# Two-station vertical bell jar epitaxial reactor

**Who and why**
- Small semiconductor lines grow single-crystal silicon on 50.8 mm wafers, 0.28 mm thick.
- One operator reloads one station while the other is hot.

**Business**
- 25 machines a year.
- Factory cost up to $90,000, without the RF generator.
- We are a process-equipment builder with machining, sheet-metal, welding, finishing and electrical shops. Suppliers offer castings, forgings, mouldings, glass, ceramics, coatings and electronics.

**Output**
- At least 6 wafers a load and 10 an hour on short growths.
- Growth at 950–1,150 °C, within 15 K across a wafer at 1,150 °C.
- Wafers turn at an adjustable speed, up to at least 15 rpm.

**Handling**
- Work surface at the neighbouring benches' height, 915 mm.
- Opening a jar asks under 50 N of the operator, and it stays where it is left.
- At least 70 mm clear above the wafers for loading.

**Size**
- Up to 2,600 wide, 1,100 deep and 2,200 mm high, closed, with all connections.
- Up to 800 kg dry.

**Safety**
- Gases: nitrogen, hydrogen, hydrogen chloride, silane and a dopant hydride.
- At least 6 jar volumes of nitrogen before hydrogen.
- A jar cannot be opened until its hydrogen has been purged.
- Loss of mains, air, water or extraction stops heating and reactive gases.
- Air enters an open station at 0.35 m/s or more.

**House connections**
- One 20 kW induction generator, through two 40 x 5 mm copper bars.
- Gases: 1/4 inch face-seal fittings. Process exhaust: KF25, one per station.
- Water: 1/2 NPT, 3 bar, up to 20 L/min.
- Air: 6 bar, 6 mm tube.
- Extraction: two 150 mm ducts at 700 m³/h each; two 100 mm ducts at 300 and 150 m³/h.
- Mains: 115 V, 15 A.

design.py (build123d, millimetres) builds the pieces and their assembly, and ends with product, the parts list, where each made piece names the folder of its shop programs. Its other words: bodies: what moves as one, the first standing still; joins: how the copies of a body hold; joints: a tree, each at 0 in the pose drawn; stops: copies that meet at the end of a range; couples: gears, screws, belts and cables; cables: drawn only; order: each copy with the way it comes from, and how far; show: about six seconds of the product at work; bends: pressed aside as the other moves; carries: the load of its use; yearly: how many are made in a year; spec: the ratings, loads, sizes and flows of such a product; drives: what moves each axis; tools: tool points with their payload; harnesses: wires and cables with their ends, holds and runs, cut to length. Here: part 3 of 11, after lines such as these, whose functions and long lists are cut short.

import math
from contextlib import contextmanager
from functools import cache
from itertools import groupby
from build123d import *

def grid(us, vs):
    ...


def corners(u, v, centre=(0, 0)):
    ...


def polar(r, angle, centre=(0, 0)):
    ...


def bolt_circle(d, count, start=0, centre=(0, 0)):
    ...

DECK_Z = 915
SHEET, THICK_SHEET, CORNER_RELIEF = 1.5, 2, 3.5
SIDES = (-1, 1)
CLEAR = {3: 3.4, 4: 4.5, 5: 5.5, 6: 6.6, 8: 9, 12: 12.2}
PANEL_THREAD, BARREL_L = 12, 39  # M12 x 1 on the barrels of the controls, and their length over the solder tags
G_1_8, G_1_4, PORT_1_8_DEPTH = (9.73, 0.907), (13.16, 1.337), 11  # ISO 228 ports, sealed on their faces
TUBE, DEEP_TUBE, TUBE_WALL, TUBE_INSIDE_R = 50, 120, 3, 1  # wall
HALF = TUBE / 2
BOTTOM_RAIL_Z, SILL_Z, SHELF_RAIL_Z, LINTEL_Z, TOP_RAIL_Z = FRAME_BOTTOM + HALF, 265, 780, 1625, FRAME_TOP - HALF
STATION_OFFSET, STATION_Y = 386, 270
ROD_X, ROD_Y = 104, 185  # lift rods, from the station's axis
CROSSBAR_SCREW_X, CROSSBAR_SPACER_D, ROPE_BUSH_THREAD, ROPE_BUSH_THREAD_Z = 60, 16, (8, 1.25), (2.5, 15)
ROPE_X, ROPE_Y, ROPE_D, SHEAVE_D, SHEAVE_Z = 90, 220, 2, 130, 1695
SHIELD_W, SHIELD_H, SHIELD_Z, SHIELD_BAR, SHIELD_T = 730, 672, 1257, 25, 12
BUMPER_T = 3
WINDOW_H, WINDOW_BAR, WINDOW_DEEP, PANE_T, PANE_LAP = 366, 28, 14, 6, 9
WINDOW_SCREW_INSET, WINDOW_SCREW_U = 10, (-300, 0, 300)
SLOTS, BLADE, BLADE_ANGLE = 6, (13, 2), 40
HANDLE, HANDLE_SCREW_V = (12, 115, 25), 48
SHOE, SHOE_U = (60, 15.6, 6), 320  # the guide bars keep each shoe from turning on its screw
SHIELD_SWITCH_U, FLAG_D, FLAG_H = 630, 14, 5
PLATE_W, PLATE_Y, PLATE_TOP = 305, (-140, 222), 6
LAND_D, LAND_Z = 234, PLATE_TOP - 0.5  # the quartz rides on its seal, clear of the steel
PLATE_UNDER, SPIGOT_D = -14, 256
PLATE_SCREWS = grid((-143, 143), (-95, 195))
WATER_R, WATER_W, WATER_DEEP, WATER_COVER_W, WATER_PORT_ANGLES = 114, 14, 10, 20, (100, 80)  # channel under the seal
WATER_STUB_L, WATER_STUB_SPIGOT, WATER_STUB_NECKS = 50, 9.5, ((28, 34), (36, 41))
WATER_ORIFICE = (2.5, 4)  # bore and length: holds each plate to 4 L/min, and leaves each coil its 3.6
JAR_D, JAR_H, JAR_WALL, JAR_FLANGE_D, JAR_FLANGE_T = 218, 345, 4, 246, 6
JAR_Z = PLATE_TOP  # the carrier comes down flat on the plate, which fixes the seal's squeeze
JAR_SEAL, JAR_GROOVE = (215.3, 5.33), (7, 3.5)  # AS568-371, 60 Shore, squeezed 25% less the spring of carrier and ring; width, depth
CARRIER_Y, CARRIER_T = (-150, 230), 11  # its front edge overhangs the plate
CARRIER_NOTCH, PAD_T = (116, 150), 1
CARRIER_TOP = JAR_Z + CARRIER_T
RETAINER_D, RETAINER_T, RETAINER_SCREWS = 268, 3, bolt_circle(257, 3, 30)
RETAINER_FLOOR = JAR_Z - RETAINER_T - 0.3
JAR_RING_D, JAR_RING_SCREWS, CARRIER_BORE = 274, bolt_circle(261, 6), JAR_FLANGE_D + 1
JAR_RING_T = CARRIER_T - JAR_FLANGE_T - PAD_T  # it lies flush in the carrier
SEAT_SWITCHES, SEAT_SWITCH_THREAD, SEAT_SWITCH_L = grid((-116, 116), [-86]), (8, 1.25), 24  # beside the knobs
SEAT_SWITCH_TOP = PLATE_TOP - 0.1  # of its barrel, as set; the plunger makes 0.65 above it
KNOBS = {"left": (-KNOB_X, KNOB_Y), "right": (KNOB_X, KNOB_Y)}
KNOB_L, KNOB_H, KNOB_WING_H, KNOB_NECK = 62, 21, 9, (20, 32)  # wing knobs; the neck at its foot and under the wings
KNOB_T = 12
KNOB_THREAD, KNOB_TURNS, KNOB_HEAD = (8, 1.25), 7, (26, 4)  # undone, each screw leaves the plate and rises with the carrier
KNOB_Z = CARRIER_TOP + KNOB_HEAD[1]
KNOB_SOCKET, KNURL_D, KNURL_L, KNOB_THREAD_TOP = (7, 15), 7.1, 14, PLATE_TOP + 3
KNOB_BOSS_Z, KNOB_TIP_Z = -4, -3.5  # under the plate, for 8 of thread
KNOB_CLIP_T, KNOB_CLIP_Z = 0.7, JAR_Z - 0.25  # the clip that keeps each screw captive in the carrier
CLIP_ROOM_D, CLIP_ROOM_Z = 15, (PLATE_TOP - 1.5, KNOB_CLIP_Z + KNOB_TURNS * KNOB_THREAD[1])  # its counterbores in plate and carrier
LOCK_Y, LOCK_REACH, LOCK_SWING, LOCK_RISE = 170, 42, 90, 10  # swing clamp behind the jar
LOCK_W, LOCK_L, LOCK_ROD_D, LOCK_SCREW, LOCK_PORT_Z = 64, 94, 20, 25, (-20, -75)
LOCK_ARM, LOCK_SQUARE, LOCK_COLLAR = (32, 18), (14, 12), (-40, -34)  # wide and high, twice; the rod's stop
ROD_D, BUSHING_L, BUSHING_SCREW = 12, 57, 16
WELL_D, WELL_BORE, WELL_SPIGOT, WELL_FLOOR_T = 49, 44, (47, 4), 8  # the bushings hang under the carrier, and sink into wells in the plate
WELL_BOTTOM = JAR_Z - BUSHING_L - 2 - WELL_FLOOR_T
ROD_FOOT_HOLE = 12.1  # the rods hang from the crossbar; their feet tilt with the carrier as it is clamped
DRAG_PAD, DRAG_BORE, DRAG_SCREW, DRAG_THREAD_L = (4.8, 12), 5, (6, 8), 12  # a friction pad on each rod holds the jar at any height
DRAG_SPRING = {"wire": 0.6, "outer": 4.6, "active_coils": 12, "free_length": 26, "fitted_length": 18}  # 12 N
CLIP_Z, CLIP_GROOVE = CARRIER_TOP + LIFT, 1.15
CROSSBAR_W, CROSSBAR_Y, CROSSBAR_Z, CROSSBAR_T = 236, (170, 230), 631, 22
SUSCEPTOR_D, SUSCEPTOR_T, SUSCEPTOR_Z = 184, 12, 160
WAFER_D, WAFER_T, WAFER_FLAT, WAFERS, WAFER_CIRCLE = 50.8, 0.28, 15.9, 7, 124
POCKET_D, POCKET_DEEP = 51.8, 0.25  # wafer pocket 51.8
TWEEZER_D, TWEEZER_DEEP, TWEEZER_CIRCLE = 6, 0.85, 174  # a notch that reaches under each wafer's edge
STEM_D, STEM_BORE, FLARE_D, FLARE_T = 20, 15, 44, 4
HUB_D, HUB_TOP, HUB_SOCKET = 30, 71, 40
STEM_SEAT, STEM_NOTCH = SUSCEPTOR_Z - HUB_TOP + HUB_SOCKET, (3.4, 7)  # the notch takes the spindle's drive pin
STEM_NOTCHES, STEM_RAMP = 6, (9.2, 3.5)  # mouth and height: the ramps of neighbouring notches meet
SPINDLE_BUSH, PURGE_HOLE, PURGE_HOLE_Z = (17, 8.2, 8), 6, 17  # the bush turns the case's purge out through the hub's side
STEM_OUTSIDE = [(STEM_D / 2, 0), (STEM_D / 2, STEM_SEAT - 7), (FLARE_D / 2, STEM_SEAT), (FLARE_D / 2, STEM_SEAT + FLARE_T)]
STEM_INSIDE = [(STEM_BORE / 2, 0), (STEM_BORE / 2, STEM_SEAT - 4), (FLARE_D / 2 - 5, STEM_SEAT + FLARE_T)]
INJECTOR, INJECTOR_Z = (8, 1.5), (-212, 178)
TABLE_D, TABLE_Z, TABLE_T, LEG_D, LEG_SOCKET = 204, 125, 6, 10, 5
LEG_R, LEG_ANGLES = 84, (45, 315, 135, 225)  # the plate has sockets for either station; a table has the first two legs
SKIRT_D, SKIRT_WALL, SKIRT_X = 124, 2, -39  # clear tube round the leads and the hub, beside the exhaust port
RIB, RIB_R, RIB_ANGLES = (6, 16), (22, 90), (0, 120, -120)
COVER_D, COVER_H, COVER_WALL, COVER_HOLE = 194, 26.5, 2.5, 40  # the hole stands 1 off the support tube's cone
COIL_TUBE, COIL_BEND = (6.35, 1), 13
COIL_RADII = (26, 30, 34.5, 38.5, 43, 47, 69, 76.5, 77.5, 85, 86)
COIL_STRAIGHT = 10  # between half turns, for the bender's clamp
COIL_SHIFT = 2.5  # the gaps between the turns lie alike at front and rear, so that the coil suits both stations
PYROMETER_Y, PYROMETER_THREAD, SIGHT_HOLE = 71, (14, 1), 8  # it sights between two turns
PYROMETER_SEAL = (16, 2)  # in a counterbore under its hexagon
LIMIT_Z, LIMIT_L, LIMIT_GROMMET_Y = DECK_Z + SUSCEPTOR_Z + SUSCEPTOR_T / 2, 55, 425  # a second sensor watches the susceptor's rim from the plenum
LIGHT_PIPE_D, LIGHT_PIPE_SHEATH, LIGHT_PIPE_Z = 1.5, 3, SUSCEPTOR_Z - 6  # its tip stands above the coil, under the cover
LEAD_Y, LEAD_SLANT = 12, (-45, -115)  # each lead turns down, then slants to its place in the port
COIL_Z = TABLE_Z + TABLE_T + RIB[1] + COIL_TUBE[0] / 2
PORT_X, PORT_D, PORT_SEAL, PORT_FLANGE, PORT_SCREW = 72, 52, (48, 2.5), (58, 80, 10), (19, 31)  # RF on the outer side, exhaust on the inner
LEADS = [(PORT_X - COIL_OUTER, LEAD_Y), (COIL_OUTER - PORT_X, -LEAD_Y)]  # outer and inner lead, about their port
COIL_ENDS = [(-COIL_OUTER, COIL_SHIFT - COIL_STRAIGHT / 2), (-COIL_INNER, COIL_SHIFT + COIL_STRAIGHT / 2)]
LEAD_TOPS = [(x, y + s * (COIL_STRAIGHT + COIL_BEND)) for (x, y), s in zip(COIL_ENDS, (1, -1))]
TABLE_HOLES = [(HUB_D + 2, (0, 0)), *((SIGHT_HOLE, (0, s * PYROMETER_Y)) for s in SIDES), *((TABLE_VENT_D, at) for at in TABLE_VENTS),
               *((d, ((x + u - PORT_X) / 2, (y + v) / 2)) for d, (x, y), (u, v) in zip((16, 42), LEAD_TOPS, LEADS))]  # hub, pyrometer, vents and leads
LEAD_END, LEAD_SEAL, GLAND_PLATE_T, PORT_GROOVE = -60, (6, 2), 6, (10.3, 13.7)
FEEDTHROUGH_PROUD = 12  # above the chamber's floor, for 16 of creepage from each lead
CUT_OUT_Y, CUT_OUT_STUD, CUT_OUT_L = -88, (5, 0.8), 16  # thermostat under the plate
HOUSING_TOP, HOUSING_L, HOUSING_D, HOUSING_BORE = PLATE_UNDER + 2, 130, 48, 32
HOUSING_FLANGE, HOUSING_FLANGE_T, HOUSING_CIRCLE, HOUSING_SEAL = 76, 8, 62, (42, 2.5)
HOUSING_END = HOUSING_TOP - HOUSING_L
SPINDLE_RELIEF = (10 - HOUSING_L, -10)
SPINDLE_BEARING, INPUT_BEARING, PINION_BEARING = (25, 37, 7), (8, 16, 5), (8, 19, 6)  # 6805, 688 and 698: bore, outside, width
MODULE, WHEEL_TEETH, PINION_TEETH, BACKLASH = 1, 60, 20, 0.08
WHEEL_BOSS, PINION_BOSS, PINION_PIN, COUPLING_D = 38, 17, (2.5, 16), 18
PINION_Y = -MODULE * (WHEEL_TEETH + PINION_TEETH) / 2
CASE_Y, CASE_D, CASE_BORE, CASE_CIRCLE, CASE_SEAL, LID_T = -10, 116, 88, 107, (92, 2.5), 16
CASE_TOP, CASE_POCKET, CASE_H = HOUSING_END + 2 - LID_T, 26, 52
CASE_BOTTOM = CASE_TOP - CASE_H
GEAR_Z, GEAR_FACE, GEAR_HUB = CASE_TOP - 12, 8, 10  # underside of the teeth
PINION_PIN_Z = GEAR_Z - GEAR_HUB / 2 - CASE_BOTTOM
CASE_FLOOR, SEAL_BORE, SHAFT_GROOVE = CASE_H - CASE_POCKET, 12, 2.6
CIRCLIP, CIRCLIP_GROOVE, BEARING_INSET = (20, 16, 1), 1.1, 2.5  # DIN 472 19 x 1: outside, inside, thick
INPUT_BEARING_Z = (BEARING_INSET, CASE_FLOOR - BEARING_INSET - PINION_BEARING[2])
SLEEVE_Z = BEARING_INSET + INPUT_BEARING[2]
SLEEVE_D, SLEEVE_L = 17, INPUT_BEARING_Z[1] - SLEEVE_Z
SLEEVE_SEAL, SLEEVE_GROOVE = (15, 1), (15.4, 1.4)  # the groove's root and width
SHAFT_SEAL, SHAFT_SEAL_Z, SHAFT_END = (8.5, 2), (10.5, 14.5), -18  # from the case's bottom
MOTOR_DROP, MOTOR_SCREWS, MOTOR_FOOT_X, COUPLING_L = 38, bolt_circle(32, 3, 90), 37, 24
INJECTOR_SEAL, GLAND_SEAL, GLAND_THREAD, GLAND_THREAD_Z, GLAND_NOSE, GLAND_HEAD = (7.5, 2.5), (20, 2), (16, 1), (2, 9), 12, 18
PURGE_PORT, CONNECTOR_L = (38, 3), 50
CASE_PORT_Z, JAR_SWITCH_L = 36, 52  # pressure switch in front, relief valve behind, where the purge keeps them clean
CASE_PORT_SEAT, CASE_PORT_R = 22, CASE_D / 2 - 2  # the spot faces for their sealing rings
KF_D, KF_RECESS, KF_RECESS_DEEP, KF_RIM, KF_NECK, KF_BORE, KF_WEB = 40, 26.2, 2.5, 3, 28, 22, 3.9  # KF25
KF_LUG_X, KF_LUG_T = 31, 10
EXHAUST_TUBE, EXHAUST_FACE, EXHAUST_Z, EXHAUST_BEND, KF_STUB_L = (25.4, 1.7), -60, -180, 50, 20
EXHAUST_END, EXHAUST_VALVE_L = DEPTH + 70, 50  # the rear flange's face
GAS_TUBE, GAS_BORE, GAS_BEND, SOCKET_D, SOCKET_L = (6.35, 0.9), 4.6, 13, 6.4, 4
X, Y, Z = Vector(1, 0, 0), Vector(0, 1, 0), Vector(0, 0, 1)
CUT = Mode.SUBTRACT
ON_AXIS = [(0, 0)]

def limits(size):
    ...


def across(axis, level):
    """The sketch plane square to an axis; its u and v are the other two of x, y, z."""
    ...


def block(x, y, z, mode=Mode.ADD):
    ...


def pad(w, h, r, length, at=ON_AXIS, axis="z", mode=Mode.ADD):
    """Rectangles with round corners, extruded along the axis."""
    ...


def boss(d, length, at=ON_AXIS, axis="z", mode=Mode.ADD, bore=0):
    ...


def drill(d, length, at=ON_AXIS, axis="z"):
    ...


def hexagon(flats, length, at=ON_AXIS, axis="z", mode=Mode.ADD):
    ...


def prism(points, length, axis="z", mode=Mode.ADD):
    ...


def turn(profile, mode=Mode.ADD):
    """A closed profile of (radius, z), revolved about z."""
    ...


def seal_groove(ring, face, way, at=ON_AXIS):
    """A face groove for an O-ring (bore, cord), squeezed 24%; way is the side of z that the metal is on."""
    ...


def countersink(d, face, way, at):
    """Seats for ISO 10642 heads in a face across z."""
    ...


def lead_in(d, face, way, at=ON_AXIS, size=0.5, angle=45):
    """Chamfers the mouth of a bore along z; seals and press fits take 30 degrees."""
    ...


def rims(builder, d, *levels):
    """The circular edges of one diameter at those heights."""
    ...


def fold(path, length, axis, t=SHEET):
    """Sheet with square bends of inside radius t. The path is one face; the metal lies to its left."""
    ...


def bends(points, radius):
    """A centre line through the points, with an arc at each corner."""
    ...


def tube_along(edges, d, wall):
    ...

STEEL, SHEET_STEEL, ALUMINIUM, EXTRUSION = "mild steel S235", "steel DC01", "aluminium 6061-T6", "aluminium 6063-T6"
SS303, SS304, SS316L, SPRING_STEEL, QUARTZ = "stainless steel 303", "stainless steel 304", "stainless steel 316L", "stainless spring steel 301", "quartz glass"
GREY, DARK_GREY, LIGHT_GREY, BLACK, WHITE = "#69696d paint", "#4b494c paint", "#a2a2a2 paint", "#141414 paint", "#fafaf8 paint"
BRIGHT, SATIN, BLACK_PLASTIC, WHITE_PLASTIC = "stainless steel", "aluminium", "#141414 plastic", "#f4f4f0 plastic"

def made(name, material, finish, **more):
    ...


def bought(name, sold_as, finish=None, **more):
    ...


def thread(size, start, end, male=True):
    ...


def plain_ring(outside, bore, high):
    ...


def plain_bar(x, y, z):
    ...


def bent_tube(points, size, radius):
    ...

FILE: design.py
@made("Shield transom", EXTRUSION, "#7c7c7e paint")
def make_shield_transom():
    with BuildPart() as transom:
        block(SHIELD_W - 2 * SHIELD_BAR, (-SHIELD_BAR, 0), (-SHIELD_T, 0))
        drill(CLEAR[4], (-SHIELD_T, 0), grid(WINDOW_SCREW_U, [-WINDOW_SCREW_INSET]))
    return transom.part


@made("Louvre slat", EXTRUSION, "#c4c4c4 paint")
def make_louvre_slat():
    return plain_bar(SHIELD_W - 2 * SHIELD_BAR, *BLADE)


def window_bar(length):
    """A mitred bar with a rebate for the pane; its outer edge lies on y = 0."""
    with BuildPart() as bar:
        prism([(-length / 2, 0), (WINDOW_BAR - length / 2, -WINDOW_BAR), (length / 2 - WINDOW_BAR, -WINDOW_BAR), (length / 2, 0)], (0, WINDOW_DEEP))
        block(length, (-WINDOW_BAR, PANE_LAP + 1 - WINDOW_BAR), (0, PANE_T + 0.2), CUT)
    return bar.part


@made("Window rail", EXTRUSION, WHITE)
def make_window_rail():
    with BuildPart() as rail:
        add(window_bar(SHIELD_W))
        drill(4, (0, 10), grid(WINDOW_SCREW_U, [-WINDOW_SCREW_INSET]))
    return rail.part


@made("Window stile", EXTRUSION, WHITE)
def make_window_stile():
    with BuildPart() as stile:
        add(window_bar(WINDOW_H))
        drill(CLEAR[4], (0, WINDOW_DEEP), [(s * HANDLE_SCREW_V, -WINDOW_SCREW_INSET) for s in SIDES])
    return stile.part


@made("Window pane", "borosilicate glass 3.3", "clear")
def make_window_pane():
    margin = 2 * (WINDOW_BAR - PANE_LAP)
    return plain_bar(SHIELD_W - margin, WINDOW_H - margin, (0, PANE_T))


@made("Shield handle", ALUMINIUM, BLACK)
def make_shield_handle():
    wide, long, high = HANDLE
    with BuildPart() as handle:
        block(long, wide, (0, high))
        fillet(handle.edges().filter_by(Axis.Y).group_by(Axis.Z)[-1], 6)
        pad(long - 36, 2 * (high - 8), 6, wide, axis="y", mode=CUT)
        drill(4, (0, 12), [(s * HANDLE_SCREW_V, 0) for s in SIDES])
    return handle.part


@made("Shield shoe", "UHMW-PE", BLACK_PLASTIC)
def make_shield_shoe():
    with BuildPart() as shoe:
        pad(SHOE[0], SHOE[1], 3, (0, SHOE[2]))
        drill(CLEAR[4], (0, SHOE[2]))
        drill(8.5, (3, SHOE[2]))
    return shoe.part


@made("Shield flag", STEEL, "zinc steel")
def make_shield_flag():
    """Stands 2 under a proximity switch when the shield is shut."""
    with BuildPart() as flag:
        boss(FLAG_D, (0, FLAG_H), bore=CLEAR[4])
        countersink(4, FLAG_H, -1, ON_AXIS)
    return flag.part


@bought("Bumper", "push-in rubber bumper 10 x 3, stem 4", "black rubber", material="rubber EPDM")
def make_bumper():
    with BuildPart() as bumper:
        turn([(0, BUMPER_T), (4.2, BUMPER_T), (5, 0), (2, 0), (2, -TUBE_WALL), (2.6, -TUBE_WALL), (1.5, -6), (0, -6)])
    return bumper.part


@bought("Shield switch", "two-wire proximity switch M12 x 60, 24 V 0.2 A, flush, range 4", "nickel", grams=35, threads=[thread((12, 1), (0, 0, 0), (0, 0, -60))])
def make_shield_switch():
    with BuildPart() as switch:
        boss(12, (-60, 0))
        hexagon(17, (-10, -6))
    return switch.part


# ======== Base plate, jar and lift
@made("Base plate", SS316L, BRIGHT, threads=[thread(KNOB_THREAD, (*at, KNOB_BOSS_Z), (*at, CLIP_ROOM_Z[0]), False) for at in KNOBS.values()])
def make_base_plate():
    under, through = PLATE_UNDER, (PLATE_UNDER, PLATE_TOP)
    rods, ports = grid((-ROD_X, ROD_X), [ROD_Y]), grid((-PORT_X, PORT_X), [0])
    with BuildPart() as plate:
        pad(PLATE_W, PLATE_Y[1] - PLATE_Y[0], 6, (0, PLATE_TOP), [(0, sum(PLATE_Y) / 2)])
        boss(SPIGOT_D, (under, 0))
        boss(20, (KNOB_BOSS_Z, 0), KNOBS.values())
        drill(RETAINER_D + 2, (RETAINER_FLOOR, PLATE_TOP))  # takes the jar's retainer
        boss(LAND_D, (RETAINER_FLOOR, LAND_Z))
        boss(JAR_SEAL[0] + 2 * JAR_GROOVE[0], (LAND_Z - JAR_GROOVE[1], LAND_Z), mode=CUT, bore=JAR_SEAL[0])
        # Water runs once round beneath the seal, above a welded cover
        boss(2 * WATER_R + WATER_COVER_W, (under, under + THICK_SHEET), mode=CUT, bore=2 * WATER_R - WATER_COVER_W)
        with BuildSketch(across("z", under + THICK_SHEET)):
            with BuildLine(mode=Mode.PRIVATE):
                course = CenterArc((0, 0), WATER_R, WATER_PORT_ANGLES[0], 360 + WATER_PORT_ANGLES[1] - WATER_PORT_ANGLES[0])
            SlotArc(course, WATER_W)
        extrude(amount=WATER_DEEP, dir=Z, mode=CUT)
        drill(HOUSING_BORE, through)
        drill(HOUSING_FLANGE, (under, HOUSING_TOP))
        lead_in(HOUSING_FLANGE, under, 1, size=0.3)
        drill(5, (under, HOUSING_TOP + 11), bolt_circle(HOUSING_CIRCLE, 4, 45))
        drill(PORT_D, through, ports)
        lead_in(PORT_D, under, 1, ports, 1, 30)
        drill(5, (under, under + 13), [p for port in ports for p in corners(*PORT_SCREW, port)])
        drill(3.4, through, [(0, PYROMETER_Y)])
        drill(PYROMETER_THREAD[0], (under, under + 14), [(0, PYROMETER_Y)])
        drill(PYROMETER_SEAL[0] + 2 * PYROMETER_SEAL[1], (under, under + 0.75 * PYROMETER_SEAL[1]), [(0, PYROMETER_Y)])
        drill(CUT_OUT_STUD[0], (under, under + 13), [(0, CUT_OUT_Y)])
        drill(LEG_D + 0.5, (LAND_Z - LEG_SOCKET, LAND_Z), [polar(LEG_R, a) for a in LEG_ANGLES])
        drill(KNOB_THREAD[0], through, KNOBS.values())
        drill(CLIP_ROOM_D, CLIP_ROOM_Z, KNOBS.values())
        drill(SEAT_SWITCH_THREAD[0], through, SEAT_SWITCHES)
        drill(WELL_SPIGOT[0], through, rods)
        drill(LOCK_ROD_D + 1, through, [(0, LOCK_Y)])
        drill(6, through, corners(LOCK_SCREW, LOCK_SCREW, (0, LOCK_Y)))
        drill(CLEAR[5], through, PLATE_SCREWS)
        countersink(5, PLATE_TOP, -1, PLATE_SCREWS)
    return plate.part


@made("Rod well", SS316L, BRIGHT)
def make_rod_well():
    """Its floor holds the foot of a lift rod."""
    spigot, top = WELL_SPIGOT
    with BuildPart() as well:
        boss(WELL_D, (WELL_BOTTOM, 0))
        chamfer(rims(well, WELL_D, WELL_BOTTOM), 1)
        boss(spigot - 0.1, (0, top))
        drill(WELL_BORE, (WELL_BOTTOM + WELL_FLOOR_T, top))
        drill(ROD_FOOT_HOLE, (WELL_BOTTOM, top))
    return well.part


@made("Water cover", SS316L, BRIGHT)
def make_water_cover():
    with BuildPart() as cover:
        boss(2 * WATER_R + WATER_COVER_W - 0.2, (0, THICK_SHEET), bore=2 * WATER_R - WATER_COVER_W + 0.2)
        drill(9.6, (0, THICK_SHEET), [polar(WATER_R, a) for a in WATER_PORT_ANGLES])
    return cover.part


@made("Water stub", SS316L, BRIGHT)
def make_water_stub():
    spigot, rib, neck = WATER_STUB_SPIGOT / 2, 5.3, 4.6
    with BuildPart() as stub:
        turn([(0, 0), (spigot, 0), (spigot, THICK_SHEET), (rib, THICK_SHEET), (rib, WATER_STUB_L - 7), (4.4, WATER_STUB_L), (0, WATER_STUB_L)])
        for span in WATER_STUB_NECKS:
            boss(2 * rib, span, mode=CUT, bore=2 * neck)
        drill(7, (WATER_ORIFICE[1], WATER_STUB_L))
        drill(WATER_ORIFICE[0], (0, WATER_ORIFICE[1]))
    return stub.part


@made("Bell jar", QUARTZ, "clear")
def make_bell_jar():
    outer, inner, shoulder = JAR_D / 2, JAR_D / 2 - JAR_WALL, JAR_H - JAR_D / 2
    with BuildPart() as jar:
        with BuildSketch(Plane.XZ):
            with BuildLine():
                Polyline((inner, shoulder), (inner, 0), (JAR_FLANGE_D / 2, 0), (JAR_FLANGE_D / 2, JAR_FLANGE_T), (outer, JAR_FLANGE_T), (outer, shoulder))
                CenterArc((0, shoulder), outer, 0, 90)
                CenterArc((0, shoulder), inner, 0, 90)
                Line((0, JAR_H - JAR_WALL), (0, JAR_H))
            make_face()
        revolve(axis=Axis.Z)
        fillet(rims(jar, JAR_D, JAR_FLANGE_T), JAR_WALL)
    return jar.part


@made("Flange pad", "silicone", WHITE_PLASTIC)
def make_flange_pad():
    return plain_ring(JAR_FLANGE_D, JAR_D + 2 * JAR_WALL, PAD_T)


@made("Jar retainer", "PTFE", WHITE_PLASTIC)
def make_jar_retainer():
    with BuildPart() as ring:
        boss(RETAINER_D, (0, RETAINER_T), bore=LAND_D + 2)
        drill(CLEAR[3], (0, RETAINER_T), RETAINER_SCREWS)
        countersink(3, 0, 1, RETAINER_SCREWS)
    return ring.part


@made("Jar ring", ALUMINIUM, SATIN)
def make_jar_ring():
    """Presses the pad onto the jar's flange. It comes off from above, and the jar lifts out while the knobs hold the carrier down."""
    with BuildPart() as ring:
        boss(JAR_RING_D - 0.6, (0, JAR_RING_T), bore=JAR_D + 2 * JAR_WALL)
        drill(CLEAR[4], (0, JAR_RING_T), JAR_RING_SCREWS)
        countersink(4, JAR_RING_T, -1, JAR_RING_SCREWS)
    return ring.part


@bought("Seat switch", "sealed precision plunger switch M8 with lock nut, repeats to 0.01, overtravel 1, contact 24 V 0.2 A, with leads", BRIGHT, grams=14,
        threads=[thread(SEAT_SWITCH_THREAD, (0, 0, 0), (0, 0, SEAT_SWITCH_TOP))])
def make_seat_switch():  # in one piece with its plunger pressed
    """Set to make when the carrier is within 0.55 of the plate: the knobs alone bring it there, while the seal still lifts its unlocked rear."""
    with BuildPart() as switch:
        boss(SEAT_SWITCH_THREAD[0], (-SEAT_SWITCH_L, SEAT_SWITCH_TOP))
        hexagon(13, (-4, 0))
        boss(3, (SEAT_SWITCH_TOP, JAR_Z))
    return switch.part


def bushing_screws():
    return [(a * ROD_X + b * BUSHING_SCREW, ROD_Y) for a, b in corners(1, 1)]


def carrier_plate():
    """The jar's carrier before it is cross drilled."""
    through = (0, CARRIER_T)
    with BuildPart() as carrier:
        pad(PLATE_W, CARRIER_Y[1] - CARRIER_Y[0], 6, through, [(0, sum(CARRIER_Y) / 2)])
        pad(CARRIER_NOTCH[0], 200, 8, through, [(0, CARRIER_NOTCH[1] + 100)], mode=CUT)  # clears the open lock
        drill(CARRIER_BORE, through)
        drill(JAR_RING_D, (CARRIER_T - JAR_RING_T, CARRIER_T))
        drill(CLEAR[8], through, KNOBS.values())
        drill(CLIP_ROOM_D, (0, CLIP_ROOM_Z[1] - JAR_Z), KNOBS.values())
        drill(ROD_D + 1, through, grid((-ROD_X, ROD_X), [ROD_Y]))
        drill(4, through, bushing_screws() + JAR_RING_SCREWS)
        drill(5, through, grid((-ROPE_X, ROPE_X), [ROPE_Y]))
        drill(3, through, RETAINER_SCREWS)
    return carrier.part


@made("Jar carrier", ALUMINIUM, SATIN)
def make_jar_carrier():
    drags = grid((-ROD_X, ROD_X), [CARRIER_T / 2])
    with BuildPart() as carrier:
        add(carrier_plate())
        drill(DRAG_BORE, (ROD_Y, CARRIER_Y[1]), drags, "y")
        drill(DRAG_SCREW[0], (CARRIER_Y[1] - DRAG_THREAD_L, CARRIER_Y[1]), drags, "y")
    return carrier.part


@made("Drag pad", "PEEK", "#b9a98c plastic")
def make_drag_pad():
    return plain_ring(DRAG_PAD[0], 0, DRAG_PAD[1])


@made("Drag spring", SS304, BRIGHT)
def make_drag_spring():
    return plain_ring(DRAG_SPRING["outer"], DRAG_SPRING["outer"] - 2 * DRAG_SPRING["wire"], DRAG_SPRING["fitted_length"])


@made("Clamp screw", "phosphor bronze", "bronze", threads=[thread(KNOB_THREAD, (0, 0, KNOB_THREAD_TOP), (0, 0, KNOB_TIP_Z))])
def make_clamp_screw():
    """Bronze, so as not to gall in the plate; 1.5 N m at the knob gives 450 N."""
    with BuildPart() as screw:
        boss(KNOB_HEAD[0], (CARRIER_TOP, KNOB_Z))
        boss(KNOB_THREAD[0], (KNOB_TIP_Z, CARRIER_TOP))
        chamfer(screw.edges().sort_by(Axis.Z)[0], 0.8)
        boss(KNOB_THREAD[0], (KNOB_CLIP_Z - KNOB_CLIP_T - 0.05, KNOB_CLIP_Z), mode=CUT, bore=6)
        boss(KNURL_D, (KNOB_Z, KNOB_Z + KNURL_L))
        chamfer(rims(screw, KNURL_D, KNOB_Z + KNURL_L), 0.8)
    return screw.part


@bought("Knob clip", "DIN6799 6")
def make_knob_clip():
    with BuildPart() as clip:
        boss(12, (0, KNOB_CLIP_T), bore=6)
        block((0, 7), 5.1, (0, KNOB_CLIP_T), CUT)
    return clip.part


def knob_blank():
    """The wing knob before it is drilled."""
    (foot, flare), wing = (w / 2 for w in KNOB_NECK), KNOB_H - KNOB_WING_H
    side = [(foot, 0), (flare, wing), (KNOB_L / 2, wing), (KNOB_L / 2, KNOB_H)]
    with BuildPart() as knob:
        with BuildSketch(Plane.XZ) as outline:
            Polygon(*side, *((-u, z) for u, z in side[::-1]), align=None)
            fillet(outline.vertices().filter_by_position(Axis.Y, wing, KNOB_H), 4)
        extrude(amount=KNOB_T / 2, both=True)
    return knob.part


@made("Clamp knob", "phenolic laminate", BLACK_PLASTIC)
def make_clamp_knob():
    with BuildPart() as knob:
        add(knob_blank())
        drill(KNOB_SOCKET[0], (0, KNOB_SOCKET[1]))
    return knob.part


@bought("Ball bushing", "flanged linear ball bushing LMH12LUU", BRIGHT, grams=90)
def make_ball_bushing():
    with BuildPart() as bushing:
        pad(42, 27, 10, (0, 6))
        boss(21, (6, BUSHING_L))
        drill(ROD_D + 0.06, (0, BUSHING_L))
        drill(CLEAR[4], (0, 6), [(s * BUSHING_SCREW, 0) for s in SIDES])
    return bushing.part

@made("Lift rod", "hardened shaft steel", "chrome")
def make_lift_rod():
    with BuildPart() as rod:
        boss(ROD_D, (WELL_BOTTOM, CROSSBAR_Z + CROSSBAR_T))
        chamfer(rod.edges().filter_by(GeomType.CIRCLE), 1)
        boss(ROD_D, (CLIP_Z, CLIP_Z + CLIP_GROOVE), mode=CUT, bore=9)
    return rod.part


@bought("Stop clip", "DIN6799 9")
def make_stop_clip():
    with BuildPart() as clip:
        boss(18.5, (0, 1.1), bore=9)
        block((0, 10), 7.6, (0, 1.1), CUT)
    return clip.part


@made("Crossbar", ALUMINIUM, WHITE)
def make_crossbar():
    through, fixings = (0, CROSSBAR_T), grid((-CROSSBAR_SCREW_X, CROSSBAR_SCREW_X), [0])
    with BuildPart() as bar:
        pad(CROSSBAR_W, CROSSBAR_Y[1] - CROSSBAR_Y[0], 3, through, [(0, sum(CROSSBAR_Y) / 2 - ROD_Y)])
        drill(ROD_D, through, grid((-ROD_X, ROD_X), [0]))
        drill(ROPE_BUSH_THREAD[0], through, grid((-ROPE_X, ROPE_X), [ROPE_Y - ROD_Y]))
        drill(CLEAR[6], through, fixings)
        drill(11, (0, 7), fixings)
        for s in SIDES:
            drill(5, (s * ROD_X, s * CROSSBAR_W / 2), [(0, CROSSBAR_T / 2)], "x")
    return bar.part


@made("Crossbar spacer", ALUMINIUM, SATIN)
def make_crossbar_spacer():
    return plain_ring(CROSSBAR_SPACER_D, CLEAR[6], LINTEL_Z - HALF - DECK_Z - CROSSBAR_Z - CROSSBAR_T)


@made("Rope bush", "PEEK", BLACK_PLASTIC, threads=[thread(ROPE_BUSH_THREAD, *((0, 0, z) for z in ROPE_BUSH_THREAD_Z))])
def make_rope_bush():
    (d, pitch), (relief, tip) = ROPE_BUSH_THREAD, ROPE_BUSH_THREAD_Z
    with BuildPart() as bush:
        boss(12, (-12, 0))
        boss(d - 1.4 * pitch, (0, relief))
        boss(d, ROPE_BUSH_THREAD_Z)
        chamfer(rims(bush, d, tip) + rims(bush, 12, -12), 0.5)
        drill(ROPE_D + 1, (-12, tip))
    return bush.part


LOCK = "pneumatic swing clamp cylinder, bore 50, rod 20, 90 degrees, stroke 15, with reed switch and pilot check valve"


@bought("Lock cylinder", LOCK, SATIN, grams=900)
def make_lock_cylinder():
    """5 of its stroke are left when the arm meets the carrier."""
    with BuildPart() as cylinder:
        pad(LOCK_W, LOCK_W, 4, (-LOCK_L, 0))
        drill(LOCK_ROD_D + 0.1, (LOCK_COLLAR[0], 0))
        drill(LOCK_ROD_D + 7, (LOCK_COLLAR[0] - 5, LOCK_COLLAR[1] + LOCK_RISE))
        drill(CLEAR[6], (-LOCK_L, 0), corners(LOCK_SCREW, LOCK_SCREW))
        drill(5, (LOCK_W / 2 - 6, LOCK_W / 2), grid([0], LOCK_PORT_Z), "y")
    return cylinder.part


@bought("Lock rod", LOCK, BRIGHT, grams=180, threads=[thread((8, 1.25), (0, 0, CARRIER_TOP + LOCK_SQUARE[1]), (0, 0, CARRIER_TOP - 4), False)])
def make_lock_rod():
    flats, top = LOCK_SQUARE[0], CARRIER_TOP + LOCK_SQUARE[1]
    with BuildPart() as rod:
        boss(LOCK_ROD_D, (LOCK_COLLAR[0], CARRIER_TOP))
        boss(LOCK_ROD_D + 6, LOCK_COLLAR)
        pad(flats, flats, 3.5, (CARRIER_TOP, top))
        drill(8, (CARRIER_TOP - 4, top))
    return rod.part


@made("Lock arm", SS304, BRIGHT)
def make_lock_arm():
    (wide, high), (flats, deep) = LOCK_ARM, LOCK_SQUARE
    with BuildPart() as arm:
        pad(wide, LOCK_REACH + wide / 2, 8, (0, high), [(0, wide / 4 - LOCK_REACH / 2)])
        pad(flats + 0.05, flats + 0.05, 3.5, (0, deep), mode=CUT)
        drill(CLEAR[8], (deep, high))
    return arm.part


# ======== Inside the jar
def pocketed_disc():
    """The susceptor before it is notched."""
    with BuildPart() as disc:
        boss(SUSCEPTOR_D, (0, SUSCEPTOR_T), bore=STEM_BORE + 1)
        fillet(rims(disc, SUSCEPTOR_D, 0, SUSCEPTOR_T), 1)
        drill(FLARE_D + 0.4, (0, FLARE_T))
        lead_in(FLARE_D + 0.4, 0, 1)
        drill(POCKET_D, (SUSCEPTOR_T - POCKET_DEEP, SUSCEPTOR_T), bolt_circle(WAFER_CIRCLE, WAFERS, 90))
    return disc.part


@made("Susceptor", "graphite", "graphite")
def make_susceptor():
    """Coated with silicon carbide."""
    with BuildPart() as disc:
        add(pocketed_disc())
        drill(TWEEZER_D, (SUSCEPTOR_T - TWEEZER_DEEP, SUSCEPTOR_T), bolt_circle(TWEEZER_CIRCLE, WAFERS, 90))
    return disc.part


@bought("Wafer", "silicon wafer 50.8", "#59606b plastic", material="crystal silicon", grams=1.3, prop=True)
def make_wafer():
    with BuildPart() as wafer:
        boss(WAFER_D, (0, WAFER_T))
        block(WAFER_D, (-WAFER_D, -math.sqrt(WAFER_D ** 2 - WAFER_FLAT ** 2) / 2), (0, WAFER_T), CUT)
    return wafer.part


@made("Support tube", QUARTZ, "clear")
def make_support_tube():
    (wide, deep), (mouth, ramp) = STEM_NOTCH, STEM_RAMP
    side = [(mouth / 2, 0), (wide / 2, ramp), (wide / 2, deep)]
    with BuildPart() as stem:
        turn(STEM_OUTSIDE + STEM_INSIDE[::-1])
        for k in range(STEM_NOTCHES // 2):
            with BuildSketch(Plane.YZ.rotated((0, 0, k * 360 / STEM_NOTCHES))):
                Polygon(*side, *((-u, z) for u, z in side[::-1]), align=None)
            extrude(amount=STEM_D, both=True, mode=CUT)
    return stem.part


@made("Injector", QUARTZ, "clear")
def make_injector():
    return plain_ring(INJECTOR[0], INJECTOR[0] - 2 * INJECTOR[1], INJECTOR_Z[1] - INJECTOR_Z[0])


@made("Coil table", QUARTZ, "#d4d4d0 plastic")
def make_coil_table():
    with BuildPart() as table:
        boss(TABLE_D, (0, TABLE_T))
        for d, at in TABLE_HOLES:
            drill(d, (0, TABLE_T), [at])
    return table.part


@made("Table leg", QUARTZ, "clear")
def make_table_leg():
    return plain_ring(LEG_D, 0, TABLE_Z - LAND_Z + LEG_SOCKET)


@made("Table skirt", QUARTZ, "clear")
def make_table_skirt():
    """Leads the purge from the hub over the feedthrough and the leads, and up under the coil cover; it leaves by the table's vents."""
    return plain_ring(SKIRT_D, SKIRT_D - 2 * SKIRT_WALL, TABLE_Z - LAND_Z)


@made("Coil rib", QUARTZ, "clear")
def make_coil_rib():
    return plain_bar((0, RIB_R[1] - RIB_R[0]), RIB[0], (0, RIB[1]))


@made("Coil cover", QUARTZ, "clear")
def make_coil_cover():
    with BuildPart() as cover:
        boss(COVER_D, (0, COVER_H))
        fillet(cover.edges().sort_by(Axis.Z)[-1], 2 * COVER_WALL)
        drill(COVER_D - 2 * COVER_WALL, (0, COVER_H - COVER_WALL))
        fillet(cover.edges().filter_by_position(Axis.Z, COVER_H - COVER_WALL - 0.1, COVER_H - COVER_WALL + 0.1), COVER_WALL)
        drill(COVER_HOLE, (0, COVER_H))
    return cover.part


@made("RF coil", "copper", "silver")
def make_rf_coil():
    """A flat spiral of half turns about z = 0, with both leads bent down to the feedthrough. Water runs through it."""
    with BuildPart() as coil:
        with BuildLine(mode=Mode.PRIVATE) as spiral:
            for k, (start, end) in enumerate(zip(COIL_RADII, COIL_RADII[1:])):
                s = (-1) ** k
                y = COIL_SHIFT + s * COIL_STRAIGHT / 2
                if k:
                    Line((-s * start, y - s * COIL_STRAIGHT), (-s * start, y))
                ThreePointArc((-s * start, y), (s * (end - start) / 2, y + s * (start + end) / 2), (s * end, y))
        leads = [bends([(*end, 0), (*top, 0), (*top, LEAD_SLANT[0]), (u - PORT_X, v, LEAD_SLANT[1]), (u - PORT_X, v, LEAD_END - COIL_Z)], COIL_BEND)
                 for end, top, (u, v) in zip(COIL_ENDS, LEAD_TOPS, LEADS)]
        tube_along([*leads[1][::-1], *spiral.edges(), *leads[0]], *COIL_TUBE)
    return coil.part


def port_plug(proud=0):
    """A flange under the base plate with a sealed plug that fills the port."""
    with BuildPart() as plug:
        boss(PORT_D - 0.1, (0, LAND_Z + proud - PLATE_UNDER))
        chamfer(plug.edges().sort_by(Axis.Z)[-1], 1)
        boss(PORT_D, PORT_GROOVE, mode=CUT, bore=PORT_SEAL[0])
        pad(PORT_FLANGE[0], PORT_FLANGE[1], 8, (-PORT_FLANGE[2], 0))
        drill(CLEAR[5], (-PORT_FLANGE[2], 0), corners(*PORT_SCREW))
    return plug.part


@made("RF feedthrough", "PTFE", WHITE_PLASTIC)
def make_rf_feedthrough():
    with BuildPart() as plug:
        add(port_plug(FEEDTHROUGH_PROUD))
        drill(6.5, (-PORT_FLANGE[2], LAND_Z + FEEDTHROUGH_PROUD - PLATE_UNDER), LEADS)
        drill(9.5, (-PORT_FLANGE[2], 2.5 - PORT_FLANGE[2]), LEADS)
        lead_in(9.5, -PORT_FLANGE[2], 1, LEADS, 0.3)
    return plug.part


@made("Gland plate", "G10 laminate", "#9aa86a plastic")
def make_gland_plate():
    with BuildPart() as plate:
        pad(PORT_FLANGE[0], PORT_FLANGE[1], 8, (-GLAND_PLATE_T, 0))
        drill(CLEAR[5], (-GLAND_PLATE_T, 0), corners(*PORT_SCREW))
        drill(6.5, (-GLAND_PLATE_T, 0), LEADS)
    return plate.part


def kf_flange(face, length):
    """KF25 flange, looking toward -z, and its neck."""
    back = KF_RIM + (KF_D - KF_NECK) / 2 * math.tan(math.radians(15))
    turn([(0, face), (KF_D / 2, face), (KF_D / 2, face + KF_RIM), (KF_NECK / 2, face + back), (KF_NECK / 2, face + length), (0, face + length)])
    drill(KF_RECESS, (face, face + KF_RECESS_DEEP))


@made("Exhaust port", SS316L, BRIGHT)
def make_exhaust_port():
    face = EXHAUST_FACE - PLATE_UNDER
    with BuildPart() as port:
        add(port_plug())
        kf_flange(face, -face - PORT_FLANGE[2])
        drill(KF_BORE, (face, LAND_Z - PLATE_UNDER))
    return port.part


@made("Exhaust flange", SS316L, BRIGHT)
def make_exhaust_flange():
    with BuildPart() as flange:
        kf_flange(0, KF_STUB_L)
        drill(KF_BORE, (0, KF_STUB_L))
    return flange.part


@bought("Exhaust valve", "check valve, opens at 20 mbar, weld end 25.4 to KF25, its cartridge drawn out through the flange", BRIGHT, material=SS316L, grams=190)
def make_exhaust_valve():  # in one piece with its seat open
    """Keeps the waste line from an open jar, and air from the waste line."""
    with BuildPart() as valve:
        kf_flange(0, EXHAUST_VALVE_L)
        boss(38, (KF_STUB_L, EXHAUST_VALVE_L - 6))
        drill(KF_BORE, (0, EXHAUST_VALVE_L))
    return valve.part


@made("Exhaust pipe", SS316L, BRIGHT)
def make_exhaust_pipe():
    drop = EXHAUST_Z - (EXHAUST_FACE - KF_WEB - KF_STUB_L)
    return bent_tube([(0, 0, 0), (0, 0, drop), (0, EXHAUST_END - EXHAUST_VALVE_L - STATION_Y, drop)], EXHAUST_TUBE, EXHAUST_BEND)


@bought("Centring ring", "KF25 centring ring with FKM O-ring", BRIGHT, grams=10)
def make_centring_ring():
    with BuildPart() as ring:
        boss(26, KF_WEB + 4, bore=23)
        boss(38, KF_WEB, bore=23)
    return ring.part


@bought("Flange clamp", "KF25 bolted clamping collar, one half", SATIN, grams=35, threads=[thread((5, 0.8), (-KF_LUG_X, 1, 0), (-KF_LUG_X, KF_LUG_T, 0), False)])
def make_flange_clamp():
    rim, slope = KF_WEB / 2 + KF_RIM, math.tan(math.radians(15))
    with BuildPart() as clamp:
        boss(54, 16)
        block(2 * KF_LUG_X + 12, (0, KF_LUG_T), 16)
        block(80, (-30, 1), 16, CUT)
        turn([(0, -8), (16, -8), (16, -rim - 4 * slope), (22, 2 * slope - rim), (22, rim - 2 * slope), (16, rim + 4 * slope), (16, 8), (0, 8)], CUT)
        drill(CLEAR[5], (0, KF_LUG_T), [(KF_LUG_X, 0)], "y")
        drill(5, (0, KF_LUG_T), [(-KF_LUG_X, 0)], "y")
    return clamp.part


PYROMETER = "sapphire light-pipe pyrometer 600 to 1300 C, sealed M14 nose, 24 V"


@bought("Pyrometer", PYROMETER, BRIGHT, grams=140, threads=[thread(PYROMETER_THREAD, (0, 0, 0), (0, 0, 10))])
def make_pyrometer():
    with BuildPart() as head:
        boss(20, (-70, -8))
        hexagon(24, (-8, 0))
        boss(PYROMETER_THREAD[0], (0, 10))
        drill(LIGHT_PIPE_SHEATH + 0.05, (0, 10))
    return head.part


@bought("Light pipe", PYROMETER, "clear", material="crystal sapphire")
def make_light_pipe():  # in one piece with its sapphire sheath
    with BuildPart() as pipe:
        boss(LIGHT_PIPE_SHEATH, (0, TABLE_Z + TABLE_T + 5 - PLATE_UNDER))
        boss(LIGHT_PIPE_D, (10, LIGHT_PIPE_Z - PLATE_UNDER))
    return pipe.part


@bought("Plate cut-out", "bimetal thermostat, opens at 80 C, contact 24 V 1 A, M5 stud, with leads", BRIGHT, grams=12, threads=[thread(CUT_OUT_STUD, (0, 0, 0), (0, 0, 6))])
def make_plate_cut_out():
    with BuildPart() as thermostat:
        boss(16, (-CUT_OUT_L, -5))
        hexagon(17, (-5, 0))
        boss(CUT_OUT_STUD[0], (0, 6))
    return thermostat.part


@bought("Heat limit switch", "infrared limit switch M12, spot 8 at 200, contact opens above 1250 C or without supply, 24 V 0.5 W, with leads", BRIGHT, grams=60,
        threads=[thread((PANEL_THREAD, 1), (0, 0, 0), (0, 0, 10))])
def make_heat_limit_switch():
    """Sights through the jar's wall, and owes nothing to the pyrometer or the controller."""
    with BuildPart() as switch:
        boss(16, (-LIMIT_L, -5))
        hexagon(17, (-5, 0))
        boss(PANEL_THREAD, (0, 10))
        drill(8, (9, 10))  # lens
    return switch.part


# ======== Rotation drive: spindle and gears turn inside a sealed, purged case
@made("Drive housing", SS316L, BRIGHT)
def make_drive_housing():
    with BuildPart() as housing:
        boss(HOUSING_D, HOUSING_L)
        for s in SIDES:
            end = s * HOUSING_L / 2
            boss(HOUSING_FLANGE - 0.05, (end, end - s * HOUSING_FLANGE_T))
            chamfer(rims(housing, HOUSING_FLANGE - 0.05, end), 0.5)
            drill(SPINDLE_BEARING[1], (end, end - s * SPINDLE_BEARING[2]))
            lead_in(SPINDLE_BEARING[1], end, -s, size=0.3, angle=30)
            drill(CLEAR[5], (end, end - s * HOUSING_FLANGE_T), bolt_circle(HOUSING_CIRCLE, 4, 45))
            seal_groove(HOUSING_SEAL, end, -s)
        drill(HOUSING_BORE, HOUSING_L)
    return housing.part


@made("Spindle", SS316L, BRIGHT)
def make_spindle():
    """About its shoulder on the upper bearing; it is relieved between the two seats."""
    top, end, seat = HUB_TOP - HOUSING_TOP, GEAR_Z - GEAR_HUB - HOUSING_TOP, SPINDLE_BEARING[0] / 2
    low, high = SPINDLE_RELIEF
    with BuildPart() as spindle:
        turn([(0, end), (seat - 0.52, end), (seat - 0.02, end + 1), (seat - 0.02, -HOUSING_L - 1), (seat, -HOUSING_L),
              (seat, low), (seat - 0.2, low + 1), (seat - 0.2, high - 1), (seat, high), (seat, 0), (14, 0), (14, 2),
              (HUB_D / 2, 2), (HUB_D / 2, top - 1), (HUB_D / 2 - 1, top), (0, top)])
        drill(STEM_BORE, (end, top))
        drill(STEM_D + 0.2, (top - HUB_SOCKET, top))
        lead_in(STEM_D + 0.2, top, -1, size=1, angle=30)
        drill(3, (0, HUB_D), [(0, top - HUB_SOCKET + 4)], "x")
        drill(SPINDLE_BUSH[0], (top - HUB_SOCKET - SPINDLE_BUSH[2], top))
        drill(PURGE_HOLE, HUB_D, [(0, PURGE_HOLE_Z - HOUSING_TOP)], "x")
        block((12, 13), 12, (end, end + GEAR_HUB), CUT)  # flat for the wheel's set screw
    return spindle.part


@made("Spindle bush", "PTFE", WHITE_PLASTIC)
def make_spindle_bush():
    """Shuts the spindle's bore round the injector, so that nothing from the gears rises to the wafers."""
    outside, bore, high = SPINDLE_BUSH
    return plain_ring(outside - 0.1, bore, high)


@bought("Drive pin", "coiled spring pin ISO 8750 3 x 8", BRIGHT, material=SPRING_STEEL)
def make_drive_pin():
    return plain_ring(3, 1.8, 8)


RACE_STEEL = "stainless steel 440C"  # the bearings run in hydrogen, on PFPE grease


@bought("Spindle bearing inner", "BEARING 6805", material=RACE_STEEL)
def make_spindle_bearing_inner():
    return plain_ring(28.8, SPINDLE_BEARING[0], SPINDLE_BEARING[2])


@bought("Spindle bearing outer", "BEARING 6805", material=RACE_STEEL)
def make_spindle_bearing_outer():
    return plain_ring(SPINDLE_BEARING[1], 29.3, SPINDLE_BEARING[2])


@bought("Input bearing inner", "BEARING 688", material=RACE_STEEL)
def make_input_bearing_inner():
    return plain_ring(10.6, INPUT_BEARING[0], INPUT_BEARING[2])


@bought("Input bearing outer", "BEARING 688", material=RACE_STEEL)
def make_input_bearing_outer():
    return plain_ring(INPUT_BEARING[1], 11.1, INPUT_BEARING[2])


@bought("Pinion bearing inner", "BEARING 698", material=RACE_STEEL)
def make_pinion_bearing_inner():
    return plain_ring(11.5, PINION_BEARING[0], PINION_BEARING[2])


@bought("Pinion bearing outer", "BEARING 698", material=RACE_STEEL)
def make_pinion_bearing_outer():
    return plain_ring(PINION_BEARING[1], 12, PINION_BEARING[2])


def spur_teeth(count, length):
    """Involute teeth of 20 degrees, the first on +x."""
    pitch, pressure = MODULE * count / 2, math.radians(20)
    base, root, tip = pitch * math.cos(pressure), pitch - 1.25 * MODULE, pitch + MODULE

    def half_angle(r):
        roll = math.acos(min(base / r, 1))
        return math.degrees((math.pi * MODULE - BACKLASH) / (4 * pitch) + math.tan(pressure) - pressure - math.tan(roll) + roll)

    foot = max(base, root)
    with BuildSketch() as outline:
        with BuildLine():
            for k in range(count):
                middle = k * 360 / count
                for s in SIDES:
                    ThreePointArc(*(polar(r, middle + s * half_angle(r)) for r in (foot, pitch, tip)))
                    if foot > root:
                        Line(polar(root, middle + s * half_angle(foot)), polar(foot, middle + s * half_angle(foot)))
                ThreePointArc(*(polar(tip, middle + s * half_angle(tip)) for s in (-1, 0, 1)))
                ThreePointArc(*(polar(root, middle + a) for a in (half_angle(foot), 180 / count, 360 / count - half_angle(foot))))
        make_face()
    extrude(outline.sketch, length, dir=Z)


@made("Gear wheel", SS303, BRIGHT)
def make_gear_wheel():
    with BuildPart() as wheel:
        spur_teeth(WHEEL_TEETH, GEAR_FACE)
        boss(WHEEL_BOSS, (-GEAR_HUB, 0))
        boss(28, (GEAR_FACE, HOUSING_END - GEAR_Z))  # bears on the lower bearing's inner ring
        chamfer(rims(wheel, WHEEL_BOSS, -GEAR_HUB), 0.5)
        drill(SPINDLE_BEARING[0], (-GEAR_HUB, HOUSING_END - GEAR_Z))
        lead_in(SPINDLE_BEARING[0], HOUSING_END - GEAR_Z, -1, size=0.3)
        drill(4, (0, 19), [(0, -GEAR_HUB / 2)], "x")
    return wheel.part


@made("Pinion", "PEEK", "#b9a98c plastic")
def make_pinion():
    with BuildPart() as pinion:
        spur_teeth(PINION_TEETH, GEAR_FACE + 1)
        boss(PINION_BOSS, (-GEAR_HUB, 0))
        drill(INPUT_BEARING[0], (-GEAR_HUB, GEAR_FACE + 1))
        lead_in(INPUT_BEARING[0], -GEAR_HUB, 1)
        drill(PINION_PIN[0], PINION_BOSS, [(0, -GEAR_HUB / 2)], "x")
    return pinion.part


@bought("Pinion pin", "coiled spring pin ISO 8750 2.5 x 16", BRIGHT, material=SPRING_STEEL)
def make_pinion_pin():
    return plain_ring(PINION_PIN[0], 1.5, PINION_PIN[1])


@made("Gear case lid", SS316L, BRIGHT)
def make_gear_case_lid():
    centre = [(0, CASE_Y)]
    with BuildPart() as lid:
        boss(CASE_D, (0, LID_T), centre)
        boss(CASE_BORE - 0.12, (-2, 0), centre)
        chamfer(rims(lid, CASE_D, LID_T) + rims(lid, CASE_BORE - 0.12, -2), 0.5)
        drill(HOUSING_FLANGE, (HOUSING_END - CASE_TOP, LID_T))
        lead_in(HOUSING_FLANGE, LID_T, -1, size=0.3)
        drill(HOUSING_BORE, (-2, LID_T))
        drill(5, (LID_T - 13, LID_T), bolt_circle(HOUSING_CIRCLE, 4, 45))
        drill(CLEAR[4], (0, LID_T), bolt_circle(CASE_CIRCLE, 6, 0, centre[0]))
    return lid.part


@made("Gear case", SS316L, BRIGHT, threads=[thread(GLAND_THREAD, (0, 0, 0), (0, 0, GLAND_NOSE - 1.5), False)])
def make_gear_case():
    centre, shaft, floor = [(0, CASE_Y)], [(0, PINION_Y)], (0, CASE_FLOOR)
    with BuildPart() as case:
        boss(CASE_D, (0, CASE_H), centre)
        chamfer(rims(case, CASE_D, 0, CASE_H), 0.5)
        drill(CASE_BORE, (CASE_FLOOR, CASE_H), centre)
        lead_in(CASE_BORE, CASE_H, -1, centre, 0.3)
        seal_groove(CASE_SEAL, CASE_H, -1, centre)
        drill(4, (CASE_H - 12, CASE_H), bolt_circle(CASE_CIRCLE, 6, 0, centre[0]))
        # The input's bore widens upward in steps: neither the lower bearing nor the circlip's groove touches the sleeve's seal or its land
        for d, level in ((INPUT_BEARING[1] - 2, 0), (INPUT_BEARING[1], BEARING_INSET), (SLEEVE_D, SLEEVE_Z), (PINION_BEARING[1], INPUT_BEARING_Z[1])):
            drill(d, (level, CASE_FLOOR), shaft)
        lead_in(SLEEVE_D, INPUT_BEARING_Z[1], -1, shaft, 0.4, 30)
        lead_in(PINION_BEARING[1], CASE_FLOOR, -1, shaft, 0.3)
        drill(CIRCLIP[0], (CASE_FLOOR - BEARING_INSET, CASE_FLOOR - BEARING_INSET + CIRCLIP_GROOVE), shaft)
        for s in SIDES:
            drill(G_1_4[0], (CASE_Y, CASE_Y + s * CASE_D / 2), [(0, CASE_PORT_Z)], "y")
            drill(CASE_PORT_SEAT, (CASE_Y + s * CASE_PORT_R, CASE_Y + s * CASE_D / 2), [(0, CASE_PORT_Z)], "y")
        drill(INJECTOR[0] + 0.4, floor)
        drill(SEAL_BORE, (0, GLAND_NOSE + 3.2))
        drill(GLAND_THREAD[0], (0, GLAND_NOSE))
        seal_groove(GLAND_SEAL, 0, 1)
        drill(GAS_BORE, floor, [PURGE_PORT])
        drill(G_1_8[0], (0, PORT_1_8_DEPTH), [PURGE_PORT])
        drill(4, (0, 11), grid((-MOTOR_FOOT_X, MOTOR_FOOT_X), [PINION_Y]))
    return case.part


@made("Seal sleeve", "PEEK", "#b9a98c plastic")
def make_seal_sleeve():
    """Spaces the outer rings of the input bearings; the shaft's O-rings run in its bore."""
    outside, ends = SLEEVE_D - 0.05, limits(SLEEVE_L)
    with BuildPart() as sleeve:
        boss(outside, SLEEVE_L, bore=SEAL_BORE)
        chamfer(rims(sleeve, outside, *ends), 0.3)
        boss(outside, SLEEVE_GROOVE[1], mode=CUT, bore=SLEEVE_GROOVE[0])
        for face, way in zip(ends, (1, -1)):
            lead_in(SEAL_BORE, face, way, size=0.5, angle=30)
    return sleeve.part


@bought("Bearing circlip", "internal circlip DIN 472 19 x 1", BRIGHT, material=SPRING_STEEL, flexible=True)
def make_bearing_circlip():
    outside, inside, thick = CIRCLIP
    with BuildPart() as clip:
        boss(outside, (0, thick), bore=inside)
        block((0, outside), 4, (0, thick), CUT)
    return clip.part


@made("Input shaft", SS316L, BRIGHT)
def make_input_shaft():
    """About the case's bottom. Twin O-rings ride in the collar between its bearings; both ends are slip fits."""
    top, (low, high), (seat, _, wide) = GEAR_Z + GEAR_FACE + 1 - CASE_BOTTOM, INPUT_BEARING_Z, INPUT_BEARING
    r, slip = seat / 2, seat / 2 - 0.015
    with BuildPart() as shaft:
        turn([(0, SHAFT_END), (slip, SHAFT_END), (slip, low - 1), (r, low), (r, high + PINION_BEARING[2]), (slip, high + PINION_BEARING[2] + 1), (slip, top), (0, top)])
        chamfer(rims(shaft, 2 * slip, SHAFT_END, top), 0.5)
        boss(10.4, (low + wide, high))
        boss(SEAL_BORE - 0.3, (low + wide + 0.5, high - 0.5))
        for z in SHAFT_SEAL_Z:
            boss(SEAL_BORE, (z - SHAFT_GROOVE / 2, z + SHAFT_GROOVE / 2), mode=CUT, bore=8.6)
        block((3.5, 4), 8, (SHAFT_END, SHAFT_END + 12), CUT)
        drill(PINION_PIN[0], seat, [(0, PINION_PIN_Z)], "x")
    return shaft.part


@made("Coupling", SS303, BRIGHT)
def make_coupling():
    with BuildPart() as sleeve:
        boss(COUPLING_D, COUPLING_L, bore=INPUT_BEARING[0])
        for s in SIDES:
            chamfer(rims(sleeve, COUPLING_D, s * COUPLING_L / 2), 0.5)
            lead_in(INPUT_BEARING[0], s * COUPLING_L / 2, -s)
        drill(4, (0, 9), [(0, s * COUPLING_L / 4) for s in SIDES], "x")
    return sleeve.part


@made("Motor bracket", SS304, BRIGHT)
def make_motor_bracket():
    with BuildPart() as bracket:
        foot = MOTOR_DROP - THICK_SHEET
        fold([(-44, foot), (-26, foot), (-26, 0), (26, 0), (26, foot), (44, foot)], 44, "y", THICK_SHEET)
        drill(16, (0, THICK_SHEET))
        drill(CLEAR[4], (0, THICK_SHEET), MOTOR_SCREWS)
        drill(CLEAR[4], (foot, MOTOR_DROP), grid((-MOTOR_FOOT_X, MOTOR_FOOT_X), [0]))
    return bracket.part


MOTOR = "planetary gear motor 42, 24 V DC 15 W, 60 rpm, 1 N m"
